To: design team
Subject: kick-off, single-phase DIN rail energy meter

Landlords, workshops and charging-point owners want to see what one circuit uses. They need a meter that an electrician adds to an existing distribution board. It is for information, not billing. We plan 100,000 a year.

**Readings.** Volts, amps, watts, kilowatt-hours, hertz and power factor show together, in figures at least 4 mm high, legible in a dark cupboard over the whole supply range. The user can clear the energy total from the front, but not by brushing against it.

**Circuit.** 40 to 300 V, 45 to 65 Hz, up to 100 A continuous. The load runs in insulated 25 mm² cable, up to 10 mm across. Voltage wires are 0.2 to 2.5 mm², tightened to 0.5 N m. The meter itself may use 2 W. A breaker upstream clears faults.

**Fit.**
- TH35-7.5 rail, 35 mm wide with 1 mm lips. It goes on by hand and comes off with a screwdriver, at 30 N or less.
- Three 18 mm places, 54 mm in all, and at most 95 mm tall.
- The board's cover has a 46 mm high window. Anything taller than that stays within 50 mm of the rail's front face; nothing stands beyond 70 mm.

**Handling.** It withstands 50 N pulling the case forward, 50 N on the rail release, 50 N of screwdriver push on a terminal, and 30 N of finger pressure on the display or the reset control.

**Safety and surroundings.** Indoors, −20 to +70 °C, IP20, no earth connection. Keep 3 mm between live and neutral, and 5.5 mm from live parts to anything touchable. Plastics that enclose the circuit or support live parts are V-0.

**Later version.** One whose current is sensed outside the meter will follow. It needs two more wires and should use the same case.

We are an installation-device maker with a press shop, moulding, machining, coil winding and board assembly. Outside firms do casting, extrusion, die cutting, heat treatment, plating and turned parts.

# The design

**What the brief fixes**

The hard cases are 100 A in a 54 mm width, a supply range of 7.5 to 1, and a circuit at mains potential behind a front that people touch. Positions below are from the centre of the meter's back: x right, y up, z forward. The rail's front face lies at z = 3.6 mm.

**Getting 100 A past the meter**

1. **The load cable passes through uncut.** A shunt would need two 25 mm² terminals. Even 0.1 mΩ loses 100² × 0.0001 = 1 W, and the supply needs up to 1.5 W, so together they break the 2 W limit. A ring transformer round the cable avoids both.

2. **The passage is 11 mm in diameter, at x = 10.** A rigid PC sleeve, 12.4 mm outside and 11.4 mm inside, lines it from end to end and keeps the cable off the circuit. The transformer cup, 28.6 mm over its ears, and the 19.2 mm terminal block total 47.8 mm across, inside 51.2 mm between the walls.

3. **The secondary has 1000 turns of 0.2 mm wire.** 100 A gives 100 mA, or 0.1 / 0.0314 = 3.2 A/mm². The nanocrystalline core is 18 × 22 × 5 mm; its flux is estimated at 0.9 T in the worst case, still to be tested. The burden resistor is soldered, so the secondary is never open.

**Living on 40 to 300 V**

4. **A series capacitor feeds the electronics.** A small mains transformer giving 14.5 V at 40 V would give 14.5 × 300 / 40 = 109 V at the top. The capacitor limits current instead, and a Zener diode clamps the voltage. With 0.56 µF, 300 V at 50 Hz drives 0.053 A. The price is that the whole circuit is live, so the case is all plastic.

**Two boards and a seam on the cable's axis**

5. **There are two parallel boards.** Wires enter 21.4 mm from the back and the display glass ends at 59.4 mm. One board cannot serve both, as the display's pins are only 7 mm long. A power board at z = 8.4 carries terminals and transformer; a display board has its front at 53.8. A five-wire ribbon joins them.

6. **The case parts at z = 19.3, the cable's axis.** Each half then has half-round cable seats that need no slide. The wire entries, 5 × 4.2 mm, are notches in the cover's rim.

7. **The front steps to suit the distribution board.** The nose is 45 mm high for the 46 mm window. The shoulders stop at z = 48.4, which is 44.8 mm from the rail's face.

8. **Base and cover are PC-ABS V0 with 1.3 mm walls.** Four barbs catch by 0.6 mm in the cover's side windows. A 50 N pull puts 12.5 N on each, or 12.5 / (3.9 × 0.6) = 5 MPa of bearing.

**Holding the rail**

9. **Two fixed hooks go over the upper lip and a separate latch takes the lower.** A hook moulded into the base would save a piece, but would make the case material a spring that stays bent for years. The latch is acetal, with two curved arms that ride on pegs of the base.

10. **The recess is 35.4 mm for a 35 mm rail.** The hooks reach 2 mm. Two 0.3 mm ribs narrow the upper slot from 1.5 to 1.2 mm for the 1 mm lip. The latch travels 2 mm: the lip drives it out by 1.6 mm, then 45° wedges press the lip onto the floor. Its teeth rest 1.2 mm behind the lip and clear it by 0.4 mm when fully pulled.

**Clamping thin wires**

11. **A cage rises and clamps the wire under a brass tongue.** A bare screw would miss thin wire: beside a 2.3 mm tip in a 4.6 mm opening there is 1.15 mm each side, and 0.2 mm² wire is 0.5 mm thick. Here the M3 screw stands on the tongue and draws the steel cage up by as much as 3.5 mm. At 0.5 N m the clamp force is 0.5 / (0.2 × 0.003) = 830 N.

12. **The terminal body passes the torque to the board.** Two 2 mm pegs stand 10 mm apart, so each takes 50 N, or 16 MPa of shear. The body's roof keeps the screws captive.

13. **Both ends carry a terminal pair.** The upper pair is for the later version and is connected to nothing here.

**Six readings and a safe button**

14. **One 35 × 35 mm segment LCD shows 24 digits in six fields,** 4.5 and 6.5 mm high. An acrylic guide lights it from LEDs at one edge, between a reflector and a diffuser.

15. **The reset is a long-stem tact switch.** Its plastic stem stands 0.8 mm proud and moves 0.25 mm; clearing takes a 5 second hold. The switch body lies 6.7 mm behind the front.

**Making the pieces at 100,000 a year**

- Base, cover, latch, guide, cup, terminal bodies: injection moulded, with draft. The core reaches through openings under the rail hooks, which saves slides there.
- Terminals, transformer pins: blanked from brass strip and tinned; the terminal has one bend.
- Cages: folded steel strip, tapped through two laps, case-hardened, zinc plated.
- Sleeve: rigid tube, sawn to 78.4 mm.
- Window, label, films: die-cut sheet. One die cuts reflector and diffuser.
- Core and coil: wound ribbon, then a shuttle-wound coil, potted in epoxy.
- Boards: FR4, etched, populated and soldered.
- Bought: LCD, tact switch, M3 × 12 screws, five 2.2 × 6.5 thread-forming screws, electronic parts.

**Assembly**

1. Wind the core. Set pins and coil in the cup, solder the wire ends, pour the epoxy.
2. Put cages and screws into the terminal bodies from the board side, then push in the tongues.
3. Solder both terminal blocks and the transformer to the power board, and glue the cup to it; thread the sleeve.
4. Solder the switch to the display board, lay the guide between its films, solder the LCD over them.
5. Glue the window to the cover; fix the display board with three screws.
6. Seat power board and sleeve in the base; fix with two screws.
7. Plug in the ribbon, calibrate, snap the case shut.
8. Click in the latch, test the insulation, apply the label.

**Check against the brief**

The model still has the series capacitor; the new supply called for below before release is not yet in it.

- Width 54 mm: met, 53.8 at the seam. One edge of the side label stands about 0.02 mm proud, so a 54.0 mm case would be too wide. The case is 0.2 mm narrower, which takes in the label and leaves 0.2 − 0.02 = 0.18 mm for the scatter of moulding; to be tested in a full row.
- Height 95 mm: met, 81.6, or 83.6 with the latch pulled.
- 46 mm window: met, 45.0 at the widest. Shoulders within 50 mm: met, 44.8. Front within 70 mm: met, 61.2 to the button.
- Rail: fits TH35-7.5; pressing it on by hand is to be tested. The ribs shut out rails with 1.5 mm lips.
- Release at 30 N: about 10 N estimated; to be tested.
- 50 N forward pull: if the hooks took it all, the root of each would see 25 × 2 / (6.5 × 2.1² / 6) = 10 MPa. The wedges may yield 0.2 mm before the lip rests on the teeth's flats. The walls behind the hooks, the latch and the snaps are to be tested.
- 50 N on the release: about 4 MPa on the latch's end stops; the slotted tail is to be tested.
- 10 mm cable: met, 11 mm passage.
- Wires of 0.2 to 2.5 mm², 0.5 N m and 50 N of push: to be tested.
- 30 N on the display: the window bends about 1.4 mm and the LCD lies 3.6 mm behind; to be tested. 30 N on the button: to be tested on the bought switch.
- Own use 2 W: 1.5 W calculated at 300 V and 65 Hz; to be tested.
- 40 to 300 V, 45 to 65 Hz, 100 A: to be tested.
- Six readings, 4 mm figures: met, 4.5 mm at the smallest.
- Legible in the dark over the whole range: missed at the bottom. The backlight is estimated to be steady from 80 V up but dim at 40 V. Before release a wide-range switching supply must replace the series capacitor, as doubling that would take about 2 × 1.5 = 3 W at the top; the new supply's own use, room, cost and interference have to be worked out.
- Reset not by accident: rests on the 5 second hold, which is left to the firmware; to be tested.
- Spacings: 3.2 mm live to neutral and 5.8 mm to the rail estimated, both close to the limits; to be tested.
- IP20 and −20 to +70 °C: to be tested.
- V-0: missed at the reset switch's stem, not yet shown elsewhere. Case, window, sleeve, cup and terminal bodies are of V-0 grades, but the rating holds only from a listed thickness. It must be confirmed at each piece's thinnest wall, (12.4 − 11.4) / 2 = 0.5 mm in the sleeve, or the grade or wall must change; to be confirmed too for the boards, the epoxy and the bought switch's body. The switch's acetal stem is not V-0 and fills the opening in the front, so a V-0 stem must replace it before release. Latch, light guide and films are not V-0; the LCD is held by its own soldered pins, not by the guide.
- Later version: met, two spare terminals.

design.py (build123d, millimetres) builds the pieces and their assembly, and ends with product, the parts list, where each made piece names the folder of its shop programs. Its other words: bodies: what moves as one, the first standing still; joins: how the copies of a body hold; joints: a tree, each at 0 in the pose drawn; after: joints that move first; stops: copies that meet at the end of a range; couples: gears, screws, belts and cables; followers: pushed along until they touch; order: each copy with the way it comes from, and how far; show: about six seconds of the product at work; stands: false if it is held, hung or bolted down; mounted: what a wall, door or bench holds; in_place: wound, tied or threaded where it sits; limbs: a latch, tab or flap that bends as part of its piece; yearly: how many are made in a year; spec: the ratings, loads, sizes and flows of such a product; tools: tool points with their payload; harnesses: wires and cables with their ends, holds and runs, cut to length.

FILE: design.py
from math import copysign, cos, radians, sin, tan

from build123d import *


# The pieces are drawn as the meter hangs: x to the right, y up, z from its back toward the display.
WIDTH, HEIGHT, DEPTH = 53.8, 80, 64  # three 18 mm places, less 0.2 for the label and the scatter of moulding
SEAM = 19.3
WALL, RIB, PLAY = 1.3, 1.0, 0.1
CORNER, EDGE = 0.6, 0.3
DRAFT, SHUT_OFF = 0.5, 4
SLOPE = tan(radians(DRAFT))
NOSE = 45  # DIN 43880
SHOULDER, BEVEL_Y, BEVEL_ANGLE, BEVEL_R = 48.4, 33.8, 35, 5

# Foot for the IEC 60715 TH35 rail
CHANNEL, FLOOR, RAIL_SLOT, REACH = 35.4, 3.6, 1.5, 2
TIP_LAND = 0.6
HOOK_X, HOOK_W = 20.2, 6.5
PAD_X, PAD_Y, PAD_L, PAD_W, PAD_H = 13, 14.6, 6, 1.4, 0.3
PAD_RAMP = 25  # the rail slides up this flank as the meter is hooked on
RELIEF_Y, RELIEF_ANGLE = 32, 6.5
SLOT_X, SLOT_Y, SLOT_L, SLOT_W, SLOT_TOP = 11, 37.5, 9.3, 2.5, 7
FLOOR_HOLE_Y, FLOOR_HOLE_D = -19.4, 3.5

# Latch and its pocket
POCKET_W, POCKET_END, NECK_W = 24.6, -33.1, 9.2
LIP_W, LIP_T, LIP_L, POCKET_ROOF = 1.5, 1.7, 12.5, 5.2
TRAVEL, SLIDE_PLAY, STOP_Z = 2, 0.2, 0.9
LATCH_W, LATCH_BACK, LATCH_FRONT = 23.6, 0.2, FLOOR - PLAY
LATCH_END, LATCH_NOSE = -30.8, -17.6
TAIL_W, TAIL_END = 8.6, -41.6
EYE_W, EYE_FROM, EYE_TO = 5.2, -39.7, -37.2
BAY_FROM, BAY_TO, BAY_X, SPINE = -28.4, -20.4, 10, 1.1
TOOTH_W, SIDE_TOOTH_W = 6, 2.2
TOOTH_SLOT, TOOTH_LAND, TOOTH_FLAT = 1.2, 0.3, 1
TONGUE_X, TONGUE_W, TONGUE_END = 8.2, 2, -21.7
TONGUE_T, CATCH_L, CATCH_H = 2.1, 1.8, 0.6
ARM_FROM, SLIT = -32, 0.6  # the arms run on between slits into the tail, so that they take no set
ARM_X, ARM_R, ARM_START, ARM_STOP = 2, 12, -5, 50
ARM_ROOT, ARM_END, ARM_TIP = 1.55, 0.7, 1.2
PEG_D, PEG_TOP, PEG_AT = 1.8, 2.1, 38.5
PRELOAD = 0.35  # the pegs bend the arms this far at rest; they are drawn unbent, as moulded

# Snaps and openings
SNAP_Y, SNAP_W, SNAP_Z, SNAP_H = 23.5, 4.5, 22.8, 2.5
BARB, BARB_Z, TAB_T = 0.6, SNAP_Z + 2 * PLAY, 1.3
RIB_OUT, SADDLE_PITCH, LOCATOR_PITCH, LOCATOR_H, LEDGE_PITCH, LEDGE_L = 2, 7, 22, 2, 24, 4
CABLE_X, CABLE_D = 10, 11
SLEEVE_D, SLEEVE_BORE, SLEEVE_L, SLEEVE_END_PLAY = 12.4, 11.4, 78.4, 0.4
ENTRY_X, ENTRY_PITCH, ENTRY_W, ENTRY_H = -14.1, 10.16, 5, 4.2  # 0.4 inch terminal pitch
LABEL_L, LABEL_W, LABEL_T, LABEL_R, LABEL_Z = 40, 35, 0.1, 0.5, 45.8

# Boards and their screws
POWER_W, POWER_L, POWER_T, POWER_Z = 47.6, 72.4, 1.6, 8.4
POWER_TOP = POWER_Z + POWER_T
POWER_SCREWS = [(20.5, 31), (-20.5, -21)]
DISPLAY_W, DISPLAY_L, DISPLAY_T, DISPLAY_TOP = 49.6, 41, 1.2, 53.8  # the reset switch's metal lies 6.7 behind the front
DISPLAY_Z = DISPLAY_TOP - DISPLAY_T
DISPLAY_SCREWS = [(21.5, 13), (21.5, -13), (-21.8, 0)]
BOSS_D, PILOT_D, PILOT_L, SCREW_HOLE, BOARD_R = 4.6, 1.75, 6.6, 2.5, 1
LINK = ["GND", "+27V", "SAG", "DATA", "COMMAND"]  # the wires between the boards

# Terminals: the screw stands on the terminal's tongue and draws a cage up, which clamps the wire under the tongue.
TERMINAL_Y, WIRE_Z, WIRE_W, WIRE_H = 31, SEAM + ENTRY_H / 2, 4.6, 3.5  # IEC 60999, 0.2 to 2.5 mm2
THREAD, THREAD_PITCH, CLAMP_L, HEAD_D, HEAD_H = 3, 0.5, 12, 5.6, 2.4
BAR_W, BAR_T, BAR_R, LEG_Y, FOOT_H = 3.8, 1, 0.8, 5.6, 3
PIN_W, PIN_L, PIN_PITCH, PIN_HOLE = 1.2, 3.2, 3.6, 1.8
CAGE_L, CAGE_T, CAGE_R, CAGE_LAPS = 5.8, 1, 0.5, (2, 3)
MOUTH_Z = WIRE_Z - POWER_TOP
BAR_Z = MOUTH_Z + WIRE_H / 2
HEAD_Z = BAR_Z + BAR_T + CLAMP_L
CELL_W, CELL_L, CELL_H = 7.1, 6.3, HEAD_Z + HEAD_H + 0.3
TOWER_W, TOWER_L, TOWER_H, SNOUT_L, FUNNEL = 9, 8.7, CELL_H + WALL, 7.2, 10
KEEL_W, KEEL_H, KEEL_PEGS, KEEL_PEG_D = 2.6, 6, (-2.8, 7.2), 2  # the pegs pass the screwdriver's torque to the board
BLADE_D, DRIVER_D, TUBE_Z = 4.8, 6.5, POWER_TOP + TOWER_H + 0.6  # for an insulated PH1 screwdriver
POLES = [(ENTRY_X + i * ENTRY_PITCH / 2, j * TERMINAL_Y) for j in (-1, 1) for i in (-1, 1)]
POLE_PINS = [(x + i * PIN_PITCH / 2, y - copysign(LEG_Y, y)) for x, y in POLES for i in (-1, 1)]
KEEL_HOLES = [(ENTRY_X, j * (TERMINAL_Y - y)) for j in (-1, 1) for y in KEEL_PEGS]

# Current transformer
VOLTS, AMPS = 300, 100
TURNS = 1000
CT_Y, CUP_D, CUP_BORE, CUP_H, CUP_WALL, CUP_DRAFT = 23.5, 27.2, 13, 10, 0.9, 0.8
CORE_ID, CORE_OD, CORE_H, BUILD = 18, 22, 5, 1.25
POT_TOP = CUP_H - 0.3
EAR_AT, EAR_ANGLE, EAR_D, EAR_H, WELL_H, SEAT_L = 14.2, 30, 4, 7, 2.5, 3.5
LEAD_T, LEAD_W, TANG_W, LEAD_OUT, LEAD_HOLE = 0.6, 0.9, 1.6, 13, 1.4
LEAD_PITCH, LEAD_DROP = 2 * EAR_AT * cos(radians(EAR_ANGLE)), EAR_AT * sin(radians(EAR_ANGLE))
WINDING_TOP, LEAD_Z = CUP_WALL + CORE_H + 2 * BUILD, CUP_H - WELL_H - SEAT_L
LEAD_RUN, LEAD_LEG = LEAD_OUT - LEAD_Z, SEAM - LEAD_DROP - POWER_TOP + PIN_L
CT_CUTOUT = (20.8, CUP_H + 1)

# Display
VIEW_W, VIEW_L, BEZEL_H = 32, 29, 1.6
WINDOW_W, WINDOW_L, WINDOW_T, WINDOW_R, NOTCH_X, NOTCH_W = 49, 40, 1, 1, 18, 6.4
LCD_W, LCD_L, LCD_T, LCD_PLATE, LCD_LEDGE = 35, 35, 2.8, 1.3, 2
LCD_PINS, LCD_PITCH, LCD_ROWS, LCD_PIN_L, LCD_HOLE = 16, 2, 37, 7, 0.9
GUIDE_W, GUIDE_L, GUIDE_T, GUIDE_SILL = 35, 31.6, 2.3, 1
PRISMS, PRISM_FROM, PRISM_PITCH, PRISM_CLOSING, PRISM_DEPTH = 24, -15, 1.9, 0.025, 0.15
FILM_W, FILM_T, FILM_CORNER = 32.6, 0.25, 3.6
GUIDE_PEG_D, GUIDE_HOLE, GUIDE_PEGS = 1.4, 1.7, [(-16.4, 14.6), (-16.4, -14.6), (16.4, 14.6)]
LCD_Z = DISPLAY_TOP + GUIDE_T + 2 * FILM_T
READINGS = [(5, 6.5, 0, 10), (5, 6.5, 0, 2), (4, 4.5, -7.5, -5.3), (3, 4.5, 9, -5.3), (4, 4.5, -7.5, -11), (3, 4.5, 9, -11)]  # digits, height, x, y
BUTTON_X, BUTTON_D, BUTTON_H, BUTTON_HOLE, STROKE = 21.2, 3.5, 11, 4.1, 0.25
SWITCH, SWITCH_H, SWITCH_PINS, SWITCH_HOLE = 6, 3.5, (4.5, 6.5), 1

STANDING = (Align.CENTER, Align.CENTER, Align.MIN)
CABLE_PLANE = Plane.XZ.shift_origin((CABLE_X, 0, SEAM))


def on_arm(angle, flank, out=0):
    """A point by the tapered spring arm's outer (1) or inner (-1) flank, where the arm has turned by the angle."""
    thick = ARM_ROOT + (ARM_END - ARM_ROOT) * (angle - ARM_START) / (ARM_STOP - ARM_START)
    start, a, r = radians(ARM_START), radians(angle), ARM_R - flank * thick / 2 - out
    return ARM_X + ARM_R * cos(start) - r * cos(a), ARM_FROM - ARM_R * sin(start) + r * sin(a)


PEG_X, PEG_Y = on_arm(PEG_AT, 1, PEG_D / 2 - PRELOAD)


def base_form(inset=0):
    """The base as a solid; with an inset, the room inside its walls."""
    end, edge = HEIGHT / 2 + 1, CHANNEL / 2
    mouth = edge + 2 * SLOPE * FLOOR
    with BuildPart() as form:
        with BuildSketch(Plane.XY.offset(SEAM)):
            RectangleRounded(WIDTH - 2 * inset, HEIGHT - 2 * inset, CORNER)
        extrude(amount=-SEAM, taper=DRAFT)
        with BuildSketch(Plane.YZ):
            Polygon((-end, 0), (-mouth, 0), (-edge, FLOOR), (edge, FLOOR), (mouth, 0), (RELIEF_Y, 0),
                    (end, (end - RELIEF_Y) * tan(radians(RELIEF_ANGLE))), (end, DEPTH), (-end, DEPTH), align=None)
            if inset:
                offset(amount=-inset, kind=Kind.INTERSECTION)
        extrude(amount=WIDTH, both=True, mode=Mode.INTERSECT)
    return form.part


def cover_form(inset=0):
    """The cover as a solid; with an inset, the room inside its walls."""
    end = HEIGHT / 2 + 1
    side = [(end, 0), (end, SHOULDER - (end - BEVEL_Y) * tan(radians(BEVEL_ANGLE))), (BEVEL_Y, SHOULDER),
            (NOSE / 2, SHOULDER), (NOSE / 2 - SLOPE * (DEPTH - SHOULDER), DEPTH - WINDOW_T if inset else DEPTH)]
    with BuildPart() as form:
        with BuildSketch(Plane.XY.offset(SEAM)):
            RectangleRounded(WIDTH - 2 * inset, HEIGHT - 2 * inset, CORNER)
        extrude(amount=DEPTH, taper=DRAFT)
        with BuildSketch(Plane.YZ) as profile:
            Polygon(*side, *[(-y, z) for y, z in reversed(side)], align=None)
            fillet([v for v in profile.vertices() if abs(abs(v.X) - BEVEL_Y) < PLAY], BEVEL_R)
            if inset:
                offset(amount=-inset, kind=Kind.INTERSECTION)
        extrude(amount=WIDTH, both=True, mode=Mode.INTERSECT)
    return form.part


def floor_windows():
    """The openings under the rail hooks and under the latch's guide lips."""
    with BuildPart() as windows:
        with BuildSketch(Plane.XY.offset(FLOOR - RAIL_SLOT)):
            with Locations((0, (CHANNEL - REACH) / 2)), GridLocations(2 * HOOK_X, 0, 2, 1):
                Rectangle(HOOK_W + PLAY, REACH + PLAY)
        extrude(amount=RAIL_SLOT + WALL, taper=-SHUT_OFF)
        with BuildSketch(Plane.XY.offset(LIP_T)):
            with Locations((0, -(CHANNEL + LIP_L) / 2)), GridLocations(POCKET_W + LIP_W - PLAY, 0, 2, 1):
                Rectangle(LIP_W, LIP_L)
        extrude(amount=POCKET_ROOF - LIP_T, taper=-SHUT_OFF)
    return windows.part


def cable_way():
    """The cable hole, with the sleeve's seat behind it."""
    with BuildPart() as way:
        with Locations(CABLE_PLANE):
            Cylinder(CABLE_D / 2, 2 * HEIGHT)
            Cylinder(SLEEVE_D / 2 + PLAY, SLEEVE_L + SLEEVE_END_PLAY)
    return way.part


def wire_entries():
    with BuildPart() as entries:
        with BuildSketch(Plane.XZ):
            with Locations((ENTRY_X, WIRE_Z)), GridLocations(ENTRY_PITCH, 0, 2, 1):
                Trapezoid(ENTRY_W, ENTRY_H, 87.5)
        extrude(amount=HEIGHT, both=True)
    return entries.part


def make_base():
    inner_x, inner_y = WIDTH / 2 - WALL, HEIGHT / 2 - WALL
    with BuildPart() as base:
        add(base_form())
        fillet([e for e in base.edges() if e.bounding_box().max.Z < 1], EDGE)
        add(base_form(WALL), mode=Mode.SUBTRACT)
        # wall round the latch's pocket
        with BuildSketch(Plane.XY.offset(WALL)):
            with Locations((0, -CHANNEL / 2)):
                Rectangle(POCKET_W + 2 * (LIP_W + WALL), RIB - POCKET_END - CHANNEL / 2, align=(Align.CENTER, Align.MAX))
                Rectangle(NECK_W + 2 * WALL, inner_y - CHANNEL / 2, align=(Align.CENTER, Align.MAX))
        extrude(amount=POCKET_ROOF - WALL, taper=1)
        # four slots in the back; tunnels lead from them to the ends and carry the power board
        with BuildSketch(Plane.XY.offset(WALL)):
            with GridLocations(2 * SLOT_X, 2 * SLOT_Y, 2, 2):
                Rectangle(SLOT_L + 2 * RIB, SLOT_W + 2 * RIB)
        extrude(amount=POWER_Z - WALL, taper=DRAFT)
        with BuildSketch():
            with GridLocations(2 * SLOT_X, 2 * SLOT_Y, 2, 2):
                Rectangle(SLOT_L, SLOT_W)
        extrude(amount=SLOT_TOP, taper=DRAFT, mode=Mode.SUBTRACT)
        with Locations((0, 0, SLOT_TOP - SLOT_W / 2)), GridLocations(2 * SLOT_X, HEIGHT, 2, 2):
            Box(SLOT_L - 2 * PLAY, HEIGHT - 2 * SLOT_Y - SLOT_W / 2, SLOT_W, mode=Mode.SUBTRACT)
        # fixed hooks, and the pads that lessen the rail's play
        under, tip = FLOOR - RAIL_SLOT, CHANNEL / 2 - REACH
        with BuildSketch(Plane.YZ.offset(HOOK_X), Plane.YZ.offset(-HOOK_X)):
            Polygon((tip, under), (tip, under - TIP_LAND), (CHANNEL / 2, 0), (CHANNEL / 2 + 1, 0), (CHANNEL / 2 + 1, under), align=None)
        extrude(amount=HOOK_W / 2, both=True)
        add(floor_windows(), mode=Mode.SUBTRACT)
        low, high = PAD_Y - PAD_W / 2, PAD_Y + PAD_W / 2
        with BuildSketch(Plane.YZ.offset(PAD_X), Plane.YZ.offset(-PAD_X)):
            Polygon((low, FLOOR), (low + PAD_H / tan(radians(PAD_RAMP)), FLOOR - PAD_H), (high - PAD_H / 2, FLOOR - PAD_H), (high, FLOOR), align=None)
        extrude(amount=PAD_L / 2, both=True)
        # snap tabs, ribs that locate the cover, saddles for the sleeve, ledges and bosses for the board
        with BuildSketch(Plane.XY.offset(WALL)):
            with GridLocations(2 * inner_x - TAB_T, 2 * SNAP_Y, 2, 2):
                Rectangle(TAB_T + 0.3, SNAP_W)
        extrude(amount=SNAP_Z + SNAP_H - 2 * PLAY - WALL, taper=DRAFT)
        with BuildSketch(Plane.XY.offset(WALL)):
            with Locations((CABLE_X, 0)), GridLocations(LOCATOR_PITCH, 2 * inner_y - RIB_OUT, 2, 2):
                Rectangle(RIB + 0.3, RIB_OUT + 0.5)
        extrude(amount=SEAM + LOCATOR_H - WALL, taper=DRAFT)
        with BuildSketch(Plane.XY.offset(POWER_Z)):
            with Locations((CABLE_X, 0)), GridLocations(SADDLE_PITCH, 2 * inner_y - RIB_OUT, 2, 2):
                Rectangle(RIB + 0.1, RIB_OUT + 0.4)
        extrude(amount=SEAM - POWER_Z, taper=DRAFT)
        with BuildSketch(Plane.XY.offset(FLOOR + WALL)):
            with GridLocations(2 * inner_x - LEDGE_L, LEDGE_PITCH, 2, 2):
                Rectangle(LEDGE_L, RIB)
        extrude(amount=POWER_Z - FLOOR - WALL, taper=DRAFT)
        with BuildSketch(Plane.XY.offset(WALL)):
            with Locations(*POWER_SCREWS):
                Circle(BOSS_D / 2 + PLAY)
        extrude(amount=POWER_Z - WALL, taper=DRAFT)
        with Locations(*[(x, y, POWER_Z) for x, y in POWER_SCREWS]):
            Hole(PILOT_D / 2, PILOT_L)
        with BuildSketch(Plane.XY.offset(SEAM)):
            Rectangle(WIDTH, HEIGHT)
            Rectangle(2 * (inner_x - PLAY), 2 * (inner_y - PLAY), mode=Mode.SUBTRACT)
        extrude(amount=10, taper=-DRAFT, mode=Mode.SUBTRACT)
        root, top = inner_x - 2 * PLAY, SNAP_Z + SNAP_H - 2 * PLAY
        with BuildSketch(Plane.XZ.offset(SNAP_Y), Plane.XZ.offset(-SNAP_Y)):
            Polygon((root, BARB_Z), (inner_x + BARB, BARB_Z), (inner_x + BARB, BARB_Z + TIP_LAND), (root, top), align=None)
            mirror(about=Plane.YZ)
        extrude(amount=SNAP_W / 2 - 0.3, both=True, dir=(0, 1, 0))
        add(cable_way(), mode=Mode.SUBTRACT)
        # pocket for the latch, with the steps that stop its pull, the pegs that its arms ride on and the recesses for its catches
        with BuildSketch(Plane.XY.offset(FLOOR)) as pocket:
            with Locations((0, POCKET_END / 2)):
                Rectangle(POCKET_W, -POCKET_END)
            with Locations((0, -HEIGHT / 2)):
                Rectangle(NECK_W, 20)
            fillet(pocket.vertices(), 0.4)
        extrude(amount=-FLOOR, taper=-DRAFT, mode=Mode.SUBTRACT)
        with Locations((0, LATCH_END - TRAVEL, STOP_Z)), GridLocations(NECK_W + 4, 0, 2, 1):
            Box(3, RIB / 2, FLOOR - STOP_Z, align=(Align.CENTER, Align.MAX, Align.MIN))
        with Locations((0, PEG_Y, PEG_TOP)), GridLocations(2 * PEG_X, 0, 2, 1):
            Cylinder(PEG_D / 2, FLOOR - PEG_TOP, align=STANDING)
        with Locations((0, TONGUE_END, FLOOR)), GridLocations(2 * TONGUE_X, 0, 2, 1):
            Box(TONGUE_W + 0.8, CATCH_L + TRAVEL, CATCH_H + PLAY, align=(Align.CENTER, Align.MAX, Align.MIN), mode=Mode.SUBTRACT)
        with Locations((0, FLOOR_HOLE_Y, FLOOR)):
            Cylinder(FLOOR_HOLE_D / 2, POCKET_ROOF - FLOOR, align=STANDING, mode=Mode.SUBTRACT)
    return base.part


def snap_windows():
    """The two windows of the cover's right side."""
    with BuildPart() as windows:
        with BuildSketch(Plane.YZ.offset(WIDTH / 2)):
            with Locations((0, SNAP_Z + SNAP_H / 2)), GridLocations(2 * SNAP_Y, 0, 2, 1):
                Rectangle(SNAP_W, SNAP_H)
        extrude(amount=2 * WALL, both=True)
    return windows.part


def driver_holes():
    with BuildPart() as holes:
        with BuildSketch(Plane.XY.offset(TUBE_Z)):
            with Locations(*POLES):
                Circle(DRIVER_D / 2)
        extrude(amount=SHOULDER - TUBE_Z, taper=-DRAFT)
    return holes.part


def make_cover():
    with BuildPart() as inside:  # screwdriver tubes, saddles for the sleeve, bosses and a bezel for the display
        with BuildSketch(Plane.XY.offset(TUBE_Z)):
            with Locations(*POLES):
                Circle(DRIVER_D / 2 + RIB)
        extrude(amount=SHOULDER - TUBE_Z, taper=-DRAFT)
        with BuildSketch(Plane.XY.offset(SEAM)):
            with Locations((CABLE_X, 0)), GridLocations(SADDLE_PITCH, HEIGHT - 2 * WALL - RIB_OUT, 2, 2):
                Rectangle(RIB - 0.1, RIB_OUT + 0.2)
        extrude(amount=SHOULDER - SEAM, taper=-DRAFT)
        with BuildSketch(Plane.XY.offset(DISPLAY_TOP)):
            for x, y in DISPLAY_SCREWS:
                with Locations((x, y)):
                    Circle(BOSS_D / 2)
                    Rectangle(BOSS_D, RIB, align=(Align.MIN if x > 0 else Align.MAX, Align.CENTER))
        extrude(amount=DEPTH - DISPLAY_TOP, taper=-DRAFT)
        with BuildSketch(Plane.XY.offset(DEPTH - WINDOW_T)):
            RectangleRounded(VIEW_W + 2 * RIB, VIEW_L + 2 * RIB, 1 + RIB)
        extrude(amount=-WALL - BEZEL_H)
        add(cover_form(WALL / 2), mode=Mode.INTERSECT)
    with BuildPart() as cover:
        add(cover_form())
        fillet(cover.faces().sort_by(Axis.Z)[-1].edges(), EDGE)
        add(cover_form(WALL), mode=Mode.SUBTRACT)
        add(inside.part)
        add([cable_way(), wire_entries(), driver_holes(), snap_windows(), Rot(0, 0, 180) * snap_windows()], mode=Mode.SUBTRACT)
        with Locations(*[(x, y, DISPLAY_TOP) for x, y in DISPLAY_SCREWS]):
            Hole(PILOT_D / 2, PILOT_L)
        with BuildSketch(Plane.XY.offset(DEPTH)):
            RectangleRounded(WINDOW_W + 4 * PLAY, WINDOW_L + 4 * PLAY, WINDOW_R)
            with Locations((NOTCH_X + 2 * PLAY, 0)):  # a land round the button lengthens the creepage to the switch
                SlotOverall(2 * NOTCH_W, NOTCH_W - 4 * PLAY, align=(Align.MIN, Align.CENTER), mode=Mode.SUBTRACT)
        extrude(amount=-WINDOW_T, mode=Mode.SUBTRACT)
        with BuildSketch(Plane.XY.offset(DEPTH)):
            RectangleRounded(VIEW_W, VIEW_L, 1)
            with Locations((BUTTON_X, 0)):
                Circle(BUTTON_HOLE / 2)
        extrude(amount=-WINDOW_T - WALL - BEZEL_H, mode=Mode.SUBTRACT)
    return cover.part


def make_latch():
    corner = (Align.MIN, Align.MIN)
    thick, under, tip = LATCH_FRONT - LATCH_BACK, FLOOR - TOOTH_SLOT, REACH - CHANNEL / 2
    with BuildPart() as latch:
        # frame, tail and the two spring arms
        with BuildSketch(Plane.XY.offset(LATCH_BACK)) as frame:
            with Locations((0, LATCH_END)):
                Rectangle(LATCH_W / 2, LATCH_NOSE - LATCH_END, align=corner)
            with Locations((0, TAIL_END)):
                Rectangle(TAIL_W / 2, LATCH_END - TAIL_END, align=corner)
            fillet(frame.vertices().filter_by(lambda v: v.X > 1 and v.Y < BAY_FROM), 0.6)
            with Locations((SPINE / 2, BAY_FROM)):
                RectangleRounded(BAY_X - SPINE / 2, BAY_TO - BAY_FROM, 0.3, align=corner, mode=Mode.SUBTRACT)
            with Locations((SPINE / 2, ARM_FROM)):
                Rectangle(ARM_X + ARM_ROOT / 2 + SLIT - SPINE / 2, BAY_FROM + 1 - ARM_FROM, align=corner, mode=Mode.SUBTRACT)
            with BuildLine():
                inner, outer = [ThreePointArc(*[on_arm(a, flank) for a in (ARM_START - 2, PEG_AT, ARM_STOP)]) for flank in (-1, 1)]
                Line(inner @ 0, outer @ 0)
                ThreePointArc(inner @ 1, on_arm(ARM_STOP + 1.5, 0), outer @ 1)
            make_face()
            fillet(frame.vertices().filter_by_position(Axis.Y, ARM_FROM - PLAY, ARM_FROM + PLAY), 0.25)
            mirror(about=Plane.YZ)
        extrude(amount=thick, taper=DRAFT)
        with BuildSketch(Plane.XY.offset(LATCH_BACK)):
            with Locations(on_arm(ARM_STOP - 2, 1, -ARM_TIP / 2 - PLAY)):
                Circle(ARM_TIP / 2)
            mirror(about=Plane.YZ)
        extrude(amount=thick, taper=DRAFT)
        with Locations((0, (BAY_FROM + BAY_TO) / 2, LATCH_BACK + SPINE)):
            Box(SPINE + 0.8, BAY_TO - BAY_FROM, thick, align=STANDING, mode=Mode.SUBTRACT)
        # tongues, whose catches click into the pocket's floor and stop the latch going forward
        with BuildSketch(Plane.YZ.offset(TONGUE_X), Plane.YZ.offset(-TONGUE_X)):
            Polygon((BAY_FROM - 1, LATCH_BACK), (TONGUE_END, LATCH_BACK), (TONGUE_END, FLOOR + CATCH_H), (TONGUE_END - TIP_LAND, FLOOR + CATCH_H),
                    (TONGUE_END - CATCH_L, LATCH_FRONT), (TONGUE_END - CATCH_L - PLAY, LATCH_BACK + TONGUE_T), (BAY_FROM - 1, LATCH_BACK + TONGUE_T), align=None)
        extrude(amount=TONGUE_W / 2, both=True)
        # three ramped teeth; behind their flats the outer two have wedges, which press the rail's lip onto the floor
        side = (LATCH_W - SIDE_TOOTH_W) / 2 - PLAY
        wedge = [(tip - TOOTH_FLAT, under), (LATCH_NOSE - PLAY, under + tip - TOOTH_FLAT - LATCH_NOSE + PLAY)]
        for x, wide, root in ((-side, SIDE_TOOTH_W, wedge), (0, TOOTH_W, []), (side, SIDE_TOOTH_W, wedge)):
            with BuildSketch(Plane.YZ.offset(x)):
                Polygon((LATCH_NOSE - 1, LATCH_BACK), (LATCH_NOSE, LATCH_BACK), (tip, under - TOOTH_LAND), (tip, under), *root, (LATCH_NOSE - 1, under), align=None)
            extrude(amount=wide / 2, both=True)
        with BuildSketch(Plane.YZ):  # relief over the hole in the pocket's floor
            Polygon((BAY_TO, LATCH_BACK + SPINE), (LATCH_NOSE, under), (LATCH_NOSE, FLOOR), (BAY_TO, FLOOR), align=None)
        extrude(amount=TOOTH_W / 2 + RIB, both=True, mode=Mode.SUBTRACT)
        # runners under the pocket's lips; a hollow in the tail; grooves that let the pegs in
        with Locations((0, -CHANNEL / 2, LIP_T + SLIDE_PLAY)), GridLocations(POCKET_W, 0, 2, 1):
            Box(2 * (LIP_W - SLIDE_PLAY), LIP_L - TRAVEL - 2 * SLIDE_PLAY, LATCH_FRONT - LIP_T - SLIDE_PLAY, align=(Align.CENTER, Align.MAX, Align.MIN))
        with Locations((0, (EYE_TO + ARM_FROM) / 2, LATCH_BACK + WALL)):
            Box(TAIL_W / 2, ARM_FROM - EYE_TO - 2 * WALL, thick, align=STANDING, mode=Mode.SUBTRACT)
        with Locations((0, BAY_FROM + PLAY, PEG_TOP - SLIDE_PLAY)), GridLocations(2 * PEG_X, 0, 2, 1):
            Box(PEG_D + SLIDE_PLAY, -TAIL_END, thick, align=(Align.CENTER, Align.MAX, Align.MIN), mode=Mode.SUBTRACT)
        # the screwdriver's slot, flared toward the front
        with BuildSketch(Plane.YZ):
            Polygon((EYE_FROM, LATCH_BACK), (EYE_TO, LATCH_BACK), (EYE_TO + PLAY, LATCH_FRONT), (TAIL_END + 0.9, LATCH_FRONT),
                    (TAIL_END + 1, LATCH_FRONT - 1.5), (EYE_FROM, LATCH_BACK + 0.8), align=None)
        extrude(amount=EYE_W / 2, both=True, mode=Mode.SUBTRACT)
    return latch.part


def make_label():
    with BuildPart() as label:
        with BuildSketch():
            RectangleRounded(LABEL_L, LABEL_W, LABEL_R)
        extrude(amount=LABEL_T)
    return label.part


def make_window():
    with BuildPart() as window:
        with BuildSketch() as outline:
            Rectangle(WINDOW_W, WINDOW_L)
            with Locations((NOTCH_X, 0)):
                SlotOverall(2 * NOTCH_W, NOTCH_W, align=(Align.MIN, Align.CENTER), mode=Mode.SUBTRACT)
            fillet(outline.vertices().filter_by(lambda v: abs(v.X) > WINDOW_W / 2 - PLAY), WINDOW_R)
        extrude(amount=WINDOW_T)
    return window.part


def make_sleeve():
    with BuildPart() as sleeve:
        Cylinder(SLEEVE_D / 2, SLEEVE_L)
        Hole(SLEEVE_BORE / 2)
    return sleeve.part


def ears(radius):
    return PolarLocations(radius, 2, 180 + EAR_ANGLE, 180 - 2 * EAR_ANGLE, endpoint=True)


def make_ct_cup():
    with BuildPart() as cup:
        with BuildSketch(Plane.XY.offset(CUP_H)):
            Circle(CUP_D / 2)
        extrude(amount=-CUP_H, taper=CUP_DRAFT)
        with BuildSketch(Plane.XY.offset(CUP_H)):
            with ears(EAR_AT - 1):
                SlotCenterToCenter(2, EAR_D)
        extrude(amount=-EAR_H, taper=CUP_DRAFT)
        with BuildSketch(Plane.XY.offset(CUP_H)):  # feet on the board
            with Locations((0, POWER_TOP - SEAM)):
                Rectangle(CUP_D - 1, 1.3, align=(Align.CENTER, Align.MIN))
        extrude(amount=-CUP_H, taper=CUP_DRAFT)
        with BuildSketch(Plane.XY.offset(CUP_H)):
            Circle(CUP_BORE / 2)
        extrude(amount=-CUP_H, taper=-CUP_DRAFT, mode=Mode.SUBTRACT)
        add([cup_room(), pin_seats()], mode=Mode.SUBTRACT)
    return cup.part


def pin_seats(play=PLAY / 2, length=SEAT_L):
    """The slots that set the flat pins' pitch and keep them from turning, before and after potting."""
    with BuildPart() as seats:
        with Locations((0, -LEAD_DROP, LEAD_Z)), GridLocations(LEAD_PITCH, 0, 2, 1):
            Box(LEAD_T + play, TANG_W + play, length, align=STANDING)
    return seats.part


def cup_room():
    """The ring-shaped room for the coil, and a well in each ear for the joint of wire and pin."""
    with BuildPart() as room:
        with BuildSketch(Plane.XY.offset(CUP_H)):
            Circle(CUP_D / 2 - CUP_WALL)
            Circle(CUP_BORE / 2 + CUP_WALL, mode=Mode.SUBTRACT)
        extrude(amount=CUP_WALL - CUP_H, taper=CUP_DRAFT)
        with BuildSketch(Plane.XY.offset(CUP_H)):
            with ears(EAR_AT - 1):
                SlotCenterToCenter(2, EAR_D - 2 * CUP_WALL)
        extrude(amount=-WELL_H, taper=CUP_DRAFT)
    return room.part


def make_ct_core():
    with BuildPart() as core:
        with BuildSketch(Plane.XY.offset(CUP_WALL + BUILD)):
            Circle(CORE_OD / 2)
            Circle(CORE_ID / 2, mode=Mode.SUBTRACT)
        extrude(amount=CORE_H)
    return core.part


def winding_form():
    with BuildPart() as ring:
        with BuildSketch(Plane.XZ):
            with Locations(((CORE_OD + CORE_ID) / 4, CUP_WALL + BUILD + CORE_H / 2)):
                RectangleRounded((CORE_OD - CORE_ID) / 2 + 2 * BUILD, CORE_H + 2 * BUILD, BUILD)
        revolve()
        with Locations((0, 0, WINDING_TOP - 0.4)):  # the wire's two ends, skeined and soldered to the pins
            with ears(CORE_OD / 2):
                Cylinder(0.2, EAR_AT - CORE_OD / 2, rotation=(0, 90, 0), align=STANDING)
            with ears(EAR_AT - 0.5):
                Cylinder(0.5, 1.3, align=STANDING)
        add(pin_seats(0, CUP_H), mode=Mode.SUBTRACT)
    return ring.part


def make_ct_winding():
    with BuildPart() as winding:
        add(winding_form())
        add(make_ct_core(), mode=Mode.SUBTRACT)
        with Locations((0, -(CORE_OD + CORE_ID) / 4, WINDING_TOP)):
            Hole(0.4, BUILD)
    return winding.part


def make_ct_potting():
    with BuildPart() as potting:
        add(cup_room())
        split(bisect_by=Plane.XY.offset(POT_TOP), keep=Keep.BOTTOM)
        add([winding_form(), pin_seats(0, CUP_H)], mode=Mode.SUBTRACT)
    return potting.part


def make_ct_pin():
    with BuildPart() as pin:
        with BuildSketch(Plane.YZ) as outline:
            Rectangle(TANG_W, LEAD_RUN + LEAD_W / 2, align=(Align.CENTER, Align.MIN))
            with Locations((0, LEAD_RUN)):
                Rectangle(LEAD_LEG, LEAD_W, align=(Align.MAX, Align.CENTER))
            fillet(outline.vertices(), EDGE)
        extrude(amount=LEAD_T / 2, both=True)
    return pin.part


def make_terminal():
    middle = BAR_Z + BAR_T / 2
    with BuildPart() as terminal:
        with BuildLine(Plane.YZ):
            FilletPolyline((LEG_Y, FOOT_H), (LEG_Y, middle), (-CAGE_L / 2, middle), radius=BAR_R + BAR_T / 2)
        with BuildSketch(Plane((0, LEG_Y, FOOT_H))):
            Rectangle(BAR_W, BAR_T)
        sweep()
        with BuildSketch(Plane.XZ.offset(-LEG_Y)):  # foot with two solder pins
            with Locations((0, -PIN_L)):
                Rectangle(PIN_PITCH + PIN_W, PIN_L + FOOT_H, align=(Align.CENTER, Align.MIN))
                RectangleRounded(PIN_PITCH - PIN_W, 2 * PIN_L + BAR_T, BAR_T / 2, mode=Mode.SUBTRACT)
        extrude(amount=BAR_T / 2, both=True)
    return terminal.part


def make_cage():
    """A strip folded round the wire's room; the thread runs through both of its lapped ends."""
    side, floor, lap = (WIRE_W + CAGE_T) / 2, BAR_Z - WIRE_H - CAGE_T / 2, BAR_Z + BAR_T + CAGE_T / 2
    top, (inner, outer) = lap + CAGE_T + PLAY, CAGE_LAPS
    with BuildPart() as cage:
        with BuildLine(Plane.XZ):
            FilletPolyline((inner, lap), (-side, lap), (-side, floor), (side, floor), (side, top), (-outer, top), radius=CAGE_R + CAGE_T / 2)
        with BuildSketch(Plane.YZ.offset(inner)):
            with Locations((0, lap)):
                Rectangle(CAGE_L, CAGE_T)
        sweep()
        with Locations((0, 0, BAR_Z)):
            Cylinder(THREAD / 2, CLAMP_L, align=STANDING, mode=Mode.SUBTRACT)
    return cage.part


def terminal_funnels():
    """The mouths that lead a wire from the case's entries into the cages; they end smaller than the cages' opening."""
    with BuildPart() as funnels:
        with BuildSketch(Plane.XZ.offset(SNOUT_L)):
            with Locations((0, MOUTH_Z)), GridLocations(ENTRY_PITCH, 0, 2, 1):
                Rectangle(ENTRY_W + 0.4, ENTRY_H + 0.4)
        extrude(amount=CAGE_L / 2 - SNOUT_L, taper=FUNNEL)
    return funnels.part


def terminal_cells():
    """The rooms for cages and screws, open toward the board."""
    with BuildPart() as cells:
        with BuildSketch():
            with GridLocations(ENTRY_PITCH, 0, 2, 1):
                Rectangle(CELL_W, CELL_L)
        extrude(amount=CELL_H, taper=DRAFT)
    return cells.part


def terminal_slots():
    """The slots in the back wall that carry the terminals' tongues."""
    with BuildPart() as slots:
        with BuildSketch(Plane.XZ):
            with Locations((0, BAR_Z + BAR_T / 2)), GridLocations(ENTRY_PITCH, 0, 2, 1):
                Rectangle(BAR_W + 2 * PLAY, BAR_T + PLAY)
        extrude(amount=-TOWER_L)
    return slots.part


def make_terminal_body():
    front, rear = KEEL_PEGS
    with BuildPart() as body:
        with BuildSketch():
            with GridLocations(ENTRY_PITCH, 0, 2, 1):
                Rectangle(TOWER_W, TOWER_L)
            Rectangle(ENTRY_PITCH, WALL)
        extrude(amount=TOWER_H, taper=DRAFT)
        with BuildSketch(Plane.XZ.offset(CELL_L / 2)):
            with Locations((0, MOUTH_Z)), GridLocations(ENTRY_PITCH, 0, 2, 1):
                Rectangle(ENTRY_W + 0.4 + 2 * RIB, ENTRY_H + 0.4 + 2 * RIB)
        extrude(amount=SNOUT_L - CELL_L / 2, taper=1)
        with BuildSketch():  # keel between the poles, with its two pegs
            with Locations((0, (front + rear) / 2)):
                SlotCenterToCenter(rear - front, KEEL_W, rotation=90)
        extrude(amount=KEEL_H, taper=1)
        with BuildSketch():
            with Locations((0, front), (0, rear)):
                Circle(KEEL_PEG_D / 2)
        extrude(amount=-POWER_T - RIB)
        chamfer(body.edges().group_by(Axis.Z)[0], EDGE)
        add([terminal_cells(), terminal_funnels(), terminal_slots()], mode=Mode.SUBTRACT)
        with GridLocations(ENTRY_PITCH, 0, 2, 1):  # the roof keeps the screws captive
            Hole(BLADE_D / 2)
    return body.part


def make_power_board():
    with BuildPart() as board:
        with BuildSketch():
            RectangleRounded(POWER_W, POWER_L, BOARD_R)
            with Locations((CABLE_X, CT_Y - CUP_H / 2)):
                RectangleRounded(*CT_CUTOUT, BOARD_R, mode=Mode.SUBTRACT)
            with Locations(*POWER_SCREWS):
                Circle(SCREW_HOLE / 2, mode=Mode.SUBTRACT)
            with Locations(*POLE_PINS):
                Circle(PIN_HOLE / 2, mode=Mode.SUBTRACT)
            with Locations(*KEEL_HOLES):
                Circle((KEEL_PEG_D + PLAY) / 2, mode=Mode.SUBTRACT)
            with Locations((CABLE_X, CT_Y - LEAD_OUT)), GridLocations(LEAD_PITCH, 0, 2, 1):
                Circle(LEAD_HOLE / 2, mode=Mode.SUBTRACT)
        extrude(amount=POWER_T)
    return board.part


def make_display_board():
    with BuildPart() as board:
        with BuildSketch():
            RectangleRounded(DISPLAY_W, DISPLAY_L, BOARD_R)
            with Locations(*DISPLAY_SCREWS):
                Circle(SCREW_HOLE / 2, mode=Mode.SUBTRACT)
            with Locations(*GUIDE_PEGS):
                Circle(GUIDE_HOLE / 2, mode=Mode.SUBTRACT)
            with GridLocations(LCD_PITCH, LCD_ROWS, LCD_PINS, 2):
                Circle(LCD_HOLE / 2, mode=Mode.SUBTRACT)
            with Locations((BUTTON_X, 0)), GridLocations(*SWITCH_PINS, 2, 2):
                Circle(SWITCH_HOLE / 2, mode=Mode.SUBTRACT)
        extrude(amount=DISPLAY_T)
    return board.part


def make_light_guide():
    with BuildPart() as guide:
        with BuildSketch():
            RectangleRounded(GUIDE_W, GUIDE_L, 0.5)
        extrude(amount=GUIDE_T, taper=1)
        with BuildSketch():  # sills beside the reflector bring the edge down to the board, in front of the LEDs
            RectangleRounded(GUIDE_W, GUIDE_L, 0.5)
            Rectangle(GUIDE_W - 2 * GUIDE_SILL, GUIDE_L, mode=Mode.SUBTRACT)
        extrude(amount=-FILM_T)
        with BuildSketch(Plane.XZ):  # grooves turn the light forward; they lie closer as it fades
            with Locations(*[(PRISM_FROM + k * (PRISM_PITCH - k * PRISM_CLOSING), 0) for k in range(PRISMS)]):
                RegularPolygon(PRISM_DEPTH, 4)
        extrude(amount=VIEW_L / 2, both=True, mode=Mode.SUBTRACT)
        with BuildSketch():
            with Locations(*GUIDE_PEGS):
                Circle(GUIDE_PEG_D / 2)
        extrude(amount=-FILM_T - DISPLAY_T, taper=2)
    return guide.part


def make_film():
    with BuildPart() as film:
        with BuildSketch() as outline:
            Rectangle(FILM_W, GUIDE_L)
            chamfer(outline.vertices(), FILM_CORNER)
        extrude(amount=FILM_T)
    return film.part


def make_lcd_glass():
    with BuildPart() as glass:
        Box(LCD_W, LCD_L, LCD_PLATE, align=STANDING)
        Box(LCD_W, LCD_L - 2 * LCD_LEDGE, LCD_T, align=STANDING)
    return glass.part


def make_lcd_pins():
    edge, leg, t = LCD_L / 2, LCD_ROWS / 2, 0.3
    with BuildPart() as pins:
        with BuildSketch(*[Plane.YZ.offset((i - (LCD_PINS - 1) / 2) * LCD_PITCH) for i in range(LCD_PINS)]):
            Polygon((edge - 1.5, LCD_PLATE), (edge, LCD_PLATE), (edge, 0), (edge - 1.5, 0), (edge - 1.5, -t), (leg - t / 2, -t), (leg - t / 2, -LCD_PIN_L),
                    (leg + t / 2, -LCD_PIN_L), (leg + t / 2, LCD_PLATE + t), (edge - 1.5, LCD_PLATE + t), align=None)
        extrude(amount=t, both=True)
        mirror(about=Plane.XZ)
    return pins.part


def make_lcd_digits():
    with BuildPart() as digits:
        with BuildSketch(Plane.XY.offset(LCD_T)):
            for count, tall, x, y in READINGS:
                with Locations((x, y)), GridLocations(0.8 * tall, 0, count, 1):
                    with GridLocations(0, 0.44 * tall, 1, 3):
                        Rectangle(0.32 * tall, 0.12 * tall)
                    with GridLocations(0.48 * tall, tall / 2, 2, 2):
                        Rectangle(0.12 * tall, 0.44 * tall)
        extrude(amount=0.05)
    return digits.part


def make_switch():
    with BuildPart() as switch:
        Box(SWITCH, SWITCH, SWITCH_H, align=STANDING)
        with Locations((0, 0, SWITCH_H)):
            Hole(BUTTON_D / 2 + PLAY, 0.8 + STROKE)
        with Locations((0, 0, 1.15)), GridLocations(SWITCH_PINS[0], 0, 2, 1):
            Box(0.7, SWITCH_PINS[1], 0.3)
        with Locations((0, 0, -3.5)), GridLocations(*SWITCH_PINS, 2, 2):
            Box(0.7, 0.3, 4.8, align=STANDING)
    return switch.part


def make_button():
    with BuildPart() as button:
        with Locations((0, 0, SWITCH_H - 0.8)):
            Cylinder(BUTTON_D / 2, BUTTON_H - SWITCH_H + 0.8, align=STANDING)
        chamfer(button.edges().sort_by(Axis.Z)[-1], 0.15)
    return button.part


def make_screw(d, length, head_d, head_h, tip_d, tip_l):
    """A pan head screw with a cross recess."""
    with BuildPart() as screw:
        with BuildSketch(Plane.XZ) as half:
            Polygon((0, -length), (tip_d / 2, -length), (d / 2, tip_l - length), (d / 2, 0), (head_d / 2, 0), (head_d / 2, head_h), (0, head_h), align=None)
            fillet(half.vertices().sort_by_distance((head_d, head_h))[0], head_h / 2)
        revolve()
        with BuildSketch(Plane.XZ, Plane.YZ):
            Polygon((0, 0.2 * head_h), (d / 2, head_h), (-d / 2, head_h), align=None)
        extrude(amount=d / 10, both=True, mode=Mode.SUBTRACT)
    return screw.part


METER = Plane(origin=(0, 0, WIDTH / 2), x_dir=(0, 0, 1), z_dir=(0, 1, 0)).location
UP, DOWN, FRONT, BACK, RIGHT = [1, 0, 0], [-1, 0, 0], [0, 1, 0], [0, -1, 0], [0, 0, 1]


def at(x, y, z):
    return [y, z, WIDTH / 2 + x]

if __name__ == "__main__":
    ct = METER * Pos(CABLE_X, CT_Y, SEAM) * Rot(90, 0, 0)
    lcd = METER * Pos(0, 0, LCD_Z)
    reset = METER * Pos(BUTTON_X, 0, DISPLAY_TOP)
    side = METER * Pos(WIDTH / 2, 0, SEAM) * Rot(0, -DRAFT, 0) * Pos(0, 0, LABEL_Z - SEAM) * Plane.YZ.location
    poles = [METER * Pos(x, y, POWER_TOP) * Rot(0, 0, 180 * (y > 0)) for x, y in POLES]
    terminal, cage, terminal_body, ct_pin, film = make_terminal(), make_cage(), make_terminal_body(), make_ct_pin(), make_film()
    terminal_screw = make_screw(THREAD, CLAMP_L, HEAD_D, HEAD_H, 2.3, 0.36)
    board_screw = make_screw(2.2, 6.5, 4.2, 1.8, 0.4, 1.76)
    assembly = Compound(children=[
        METER * make_base(),  # Base-1
        METER * make_cover(),  # Cover-1
        METER * make_latch(),  # Rail latch-1
        side * make_label(),  # Label-1
        METER * Pos(0, 0, DEPTH - WINDOW_T) * make_window(),  # Window-1
        METER * CABLE_PLANE.location * make_sleeve(),  # Cable sleeve-1
        ct * make_ct_cup(),  # CT cup-1
        ct * make_ct_core(),  # CT core-1
        ct * make_ct_winding(),  # CT winding-1
        ct * make_ct_potting(),  # CT potting-1
        *[ct * Pos(s * LEAD_PITCH / 2, -LEAD_DROP, LEAD_Z) * ct_pin for s in (-1, 1)],  # CT pin
        METER * Pos(0, 0, POWER_Z) * make_power_board(),  # Power board-1
        *[METER * Pos(ENTRY_X, s * TERMINAL_Y, POWER_TOP) * Rot(0, 0, 90 + s * 90) * terminal_body for s in (-1, 1)],  # Terminal body
        *[pole * terminal for pole in poles],  # Terminal
        *[pole * cage for pole in poles],  # Terminal cage
        *[pole * Pos(0, 0, HEAD_Z) * terminal_screw for pole in poles],  # Terminal screw
        METER * Pos(0, 0, DISPLAY_Z) * make_display_board(),  # Display board-1
        METER * Pos(0, 0, DISPLAY_TOP) * film,  # Reflector film-1
        METER * Pos(0, 0, DISPLAY_TOP + FILM_T) * make_light_guide(),  # Light guide-1
        METER * Pos(0, 0, LCD_Z - FILM_T) * film,  # Diffuser film-1
        lcd * make_lcd_glass(),  # LCD glass-1
        lcd * make_lcd_pins(),  # LCD pins-1
        lcd * make_lcd_digits(),  # LCD digits-1
        reset * make_switch(),  # Reset switch-1
        reset * make_button(),  # Reset button-1
        *[METER * Pos(x, y, POWER_TOP) * board_screw for x, y in POWER_SCREWS],  # Board screw
        *[METER * Pos(x, y, DISPLAY_Z) * Rot(180, 0, 0) * board_screw for x, y in DISPLAY_SCREWS],  # Board screw
    ])

LCD = "colour segment LCD glass, 24 digits, 8 commons, 32 pins at 2, 35 x 35, 3 V"
TACT = "long-stem tact switch, 6 square, 11 high, 1.6 N, 12 V 50 mA"
FOUR = (1, 2, 3, 4)
SIDES = (("left", -1), ("right", 1))

product = {
    "name": "DIN rail energy meter",
    "yearly": 100000,
    "pieces": {
        "Base": {"folder": "base", "material": "PC-ABS V0", "finish": "#dfe1e5 plastic"},
        "Cover": {"folder": "cover", "material": "PC-ABS V0", "finish": "#dfe1e5 plastic"},
        "Rail latch": {"folder": "latch", "material": "acetal (POM)", "finish": "#f2f1ec plastic"},
        "Label": {"folder": "label", "material": "polyester film", "finish": "#ececea plastic"},
        "Window": {"folder": "window", "material": "PC V0", "finish": "clear"},
        "Cable sleeve": {"folder": "sleeve", "material": "PC V0", "finish": "dark grey plastic"},
        "CT cup": {"folder": "ct_cup", "material": "PBT-GF30 V0", "finish": "black plastic"},
        "CT core": {"folder": "ct_core", "material": "nanocrystalline iron ribbon", "finish": "steel"},
        "CT winding": {"folder": "ct_winding", "material": "copper winding", "finish": "copper"},
        "CT potting": {"folder": "ct_potting", "material": "cast epoxy", "finish": "black plastic"},
        "CT pin": {"folder": "ct_pin", "material": "brass C260", "finish": "tin"},
        "Power board": {"folder": "power_board", "material": "FR4", "finish": "green plastic"},
        "Terminal body": {"folder": "terminal_body", "material": "PA6 V0", "finish": "black plastic"},
        "Terminal": {"folder": "terminal", "material": "brass C260", "finish": "tin"},
        "Terminal cage": {"folder": "cage", "material": "steel DC01", "finish": "zinc steel"},
        "Terminal screw": {"bought": f"ISO7045 M{THREAD}x{CLAMP_L}"},
        "Display board": {"folder": "display_board", "material": "FR4", "finish": "green plastic"},
        "Reflector film": {"folder": "film", "material": "polyester film", "finish": "white plastic"},
        "Light guide": {"folder": "light_guide", "material": "acrylic", "finish": "clear"},
        "Diffuser film": {"folder": "film", "material": "polyester film", "finish": "frosted clear"},
        "LCD glass": {"bought": LCD, "material": "glass", "finish": "black plastic", "grams": 8},
        "LCD pins": {"bought": LCD, "material": "tinned bronze", "finish": "tin", "grams": 0.8},
        "LCD digits": {"bought": LCD, "material": "glass", "finish": "#ffd21e plastic", "grams": 0.01},  # the lit segments, drawn on the glass
        "Reset switch": {"bought": TACT, "material": "pa6", "finish": "black plastic", "grams": 0.25},
        "Reset button": {"bought": TACT, "material": "pom", "finish": "black plastic", "grams": 0.09},
        "Board screw": {"bought": "TAPPING 2.2x6.5"},
    },
    "bodies": {"case": ["Base-1"], "latch": ["Rail latch-1"], "button": ["Reset button-1"],
               **{f"{piece} {n}": [f"Terminal {piece}-{n}"] for piece in ("screw", "cage") for n in FOUR}},
    "joins": [
        ["Cover-1", "Base-1", "snap"],
        ["Rail latch-1", "Base-1", "snap"],  # its tongues click in, and it still slides
        ["Label-1", "Cover-1", "glue"],
        ["Window-1", "Cover-1", "glue"],
        ["CT winding-1", "CT core-1", "glue"],  # wound tight, then soaked by the potting
        *[["CT potting-1", other, "glue"] for other in ("CT cup-1", "CT winding-1", "CT pin-1", "CT pin-2")],
        *[[f"CT pin-{n}", other, "solder"] for n in (1, 2) for other in ("CT winding-1", "Power board-1")],
        ["CT cup-1", "Power board-1", "glue"],
        *[[f"Terminal-{n}", "Power board-1", "solder"] for n in FOUR],
        *[[film, "Light guide-1", "glue"] for film in ("Reflector film-1", "Diffuser film-1")],  # taped at the rim only
        ["LCD digits-1", "LCD glass-1", "glue"],  # the digits are electrodes inside the bought glass, no piece of their own
        ["LCD pins-1", "LCD glass-1", "glue"],  # clipped on and sealed with resin by the LCD's maker
        ["LCD pins-1", "Display board-1", "solder"],
        ["Reset switch-1", "Display board-1", "solder"],
    ],
    "joints": [
        {"name": "latch", "type": "slide", "on": "case", "moves": "latch", "at": at(0, PEG_Y, FLOOR / 2), "axis": DOWN, "range": [0, TRAVEL]},
        {"name": "reset", "type": "slide", "on": "case", "moves": "button", "at": at(BUTTON_X, 0, DISPLAY_TOP + BUTTON_H), "axis": BACK, "range": [0, STROKE]},
        *[{"name": f"clamp {n}", "type": "hinge", "on": "case", "moves": f"screw {n}", "at": at(x, y, POWER_TOP + HEAD_Z), "axis": BACK,
           "range": [0, 360 * WIRE_H / THREAD_PITCH]} for n, (x, y) in zip(FOUR, POLES)],
        *[{"name": f"cage {n}", "type": "slide", "on": "case", "moves": f"cage {n}", "at": at(x, y, WIRE_Z), "axis": FRONT, "range": [0, WIRE_H]}
          for n, (x, y) in zip(FOUR, POLES)],
    ],
    "couples": [{"follows": f"cage {n}", "drive": f"clamp {n}", "ratio": THREAD_PITCH / 360, "between": [f"Terminal cage-{n}", f"Terminal screw-{n}"]} for n in FOUR],
    "limbs": [{"name": f"{name} arm", "of": "Rail latch-1", "at": at(s * ARM_X, ARM_FROM, FLOOR / 2), "axis": [0, s, 0], "range": [0, 10],
               "box": [[s * 3.8 - 3, BAY_FROM + 0.2, 0], [s * 3.8 + 3, BAY_TO - 0.2, FLOOR]]} for name, s in SIDES],
    "followers": [{"joint": f"{name} arm", "between": [f"{name} arm", "Base-1"], "toward": -1} for name, s in SIDES],
    "stops": [
        {"joint": "latch", "at": 0, "between": ["Rail latch-1", "Base-1"]},
        {"joint": "latch", "at": TRAVEL, "between": ["Rail latch-1", "Base-1"]},
        *[{"joint": f"cage {n}", "at": end, "between": [f"Terminal cage-{n}", f"Terminal-{n}"]} for n in FOUR for end in (0, WIRE_H)],
    ],
    "harnesses": [{
        "name": "Board link", "after": "Board screw-1",
        "ends": {"power": {"board": "Power board-1", "ref": "J3"}, "display": {"board": "Display board-1", "ref": "J1"}},
        "runs": [{"via": ["power", 100, at(20, -10, 38), at(8, -7, 44), at(2, -4, 34), "display"], "cover": "bonded"}],
        "wires": [[net, f"power.{n}", f"display.{n}", f"AWG28 {colour}", 0.02 if net in ("GND", "+27V") else 0.001]
                  for n, (net, colour) in enumerate(zip(LINK, ("black", "red", "white", "yellow", "blue")), 1)],
    }],
    "order": [
        {"group": "transformer", "steps": [
            {"group": "coil", "steps": [{"put": ["CT core-1"]}, {"put": ["CT winding-1"], "in_place": "wound"}]},
            {"put": ["CT cup-1"]},
            {"put": ["CT pin-1", "CT pin-2"], "from": DOWN, "travel": 10},
            {"put": ["@coil"], "from": DOWN, "travel": 20},
            {"put": ["CT potting-1"], "in_place": "poured"}]},
        *[{"group": f"block {b}", "steps": [
            *[{"group": f"clamp {n}", "steps": [{"put": [f"Terminal cage-{n}"]}, {"put": [f"Terminal screw-{n}"], "from": FRONT, "travel": 10}]} for n in pair],
            {"put": [f"Terminal body-{b}"]},
            *[{"put": [f"@clamp {n}"], "from": BACK, "travel": 35} for n in pair],
            {"put": [f"Terminal-{n}" for n in pair], "from": inward, "travel": 15}]} for b, pair, inward in ((1, (1, 2), UP), (2, (3, 4), DOWN))],
        {"group": "power", "steps": [
            {"put": ["Power board-1"]},
            *[{"put": [f"@block {b}"], "from": FRONT, "travel": 20} for b in (1, 2)],
            {"put": ["@transformer"], "from": FRONT, "travel": 35},
            {"put": ["Cable sleeve-1"], "from": UP, "travel": 85}]},
        {"group": "display", "steps": [
            {"put": ["Display board-1"]},
            {"put": ["Reset switch-1", "Reset button-1"], "from": FRONT, "travel": 15},
            *[{"put": [copy], "from": FRONT, "travel": 15} for copy in ("Reflector film-1", "Light guide-1", "Diffuser film-1")],
            {"put": ["LCD glass-1", "LCD pins-1", "LCD digits-1"], "from": FRONT, "travel": 20}]},
        {"group": "front", "steps": [
            {"put": ["Cover-1"]},
            {"put": ["Window-1"], "from": FRONT, "travel": 10},
            {"put": ["@display"], "from": BACK, "travel": 55},
            {"put": ["Board screw-3", "Board screw-4", "Board screw-5"], "from": BACK, "travel": 50}]},
        {"put": ["Base-1"]},
        {"put": ["@power"], "from": FRONT, "travel": 30},
        {"put": ["Board screw-1", "Board screw-2"], "from": FRONT, "travel": 35},
        {"put": ["@front"], "from": FRONT, "travel": 30},
        {"put": ["Rail latch-1"], "path": [[25, 0, 0], [0, -10, 0]]},
        {"put": ["Label-1"], "from": RIGHT, "travel": 10},
    ],
    "show": [
        {"move": {"latch": TRAVEL}, "seconds": 1}, {"move": {"latch": 0}, "seconds": 0.4},
        {"move": {"clamp 1": 1440, "clamp 2": 1440}, "seconds": 1.5}, {"light": True, "seconds": 1.5},
        {"move": {"reset": STROKE}, "seconds": 1}, {"move": {"reset": 0}, "seconds": 0.5},
    ],
    "stands": False,
    "mounted": ["Base-1"],
    "spec": {"size": [HEIGHT / 2 - TAIL_END, DISPLAY_TOP + BUTTON_H, WIDTH], "mates": [["Base-1", "DIN foot"]],
             "grams": 106,
             "swap": {"pull": FRONT, "grip": "Cover-1", "release": "latch", "live": False, "tools": True},
             "loads": [{"on": "Terminal screw-2", "newtons": 50, "way": BACK}, {"joint": "clamp 2", "newton_metres": 0.5},
                       {"on": "Window-1", "newtons": 30, "way": BACK, "at": at(0, 0, DEPTH)}, {"on": "Cover-1", "newtons": 50, "way": FRONT},
                       {"joint": "latch", "newtons": 50}, {"joint": "reset", "newtons": 30}],
             "volts": VOLTS, "hz": 50,  # it works from 40 to 300 V and 45 to 65 Hz
             "amps": AMPS, "ka": 6,  # both flow only in the fitter's cable, and the breaker ahead clears a fault
             "watts": 1.5, "watts_lost": 1.5,  # at 300 V and 65 Hz; 0.7 at 230 V and 50 Hz
             "cooling": "AN", "ip": 20, "celsius": [-20, 70]},
}
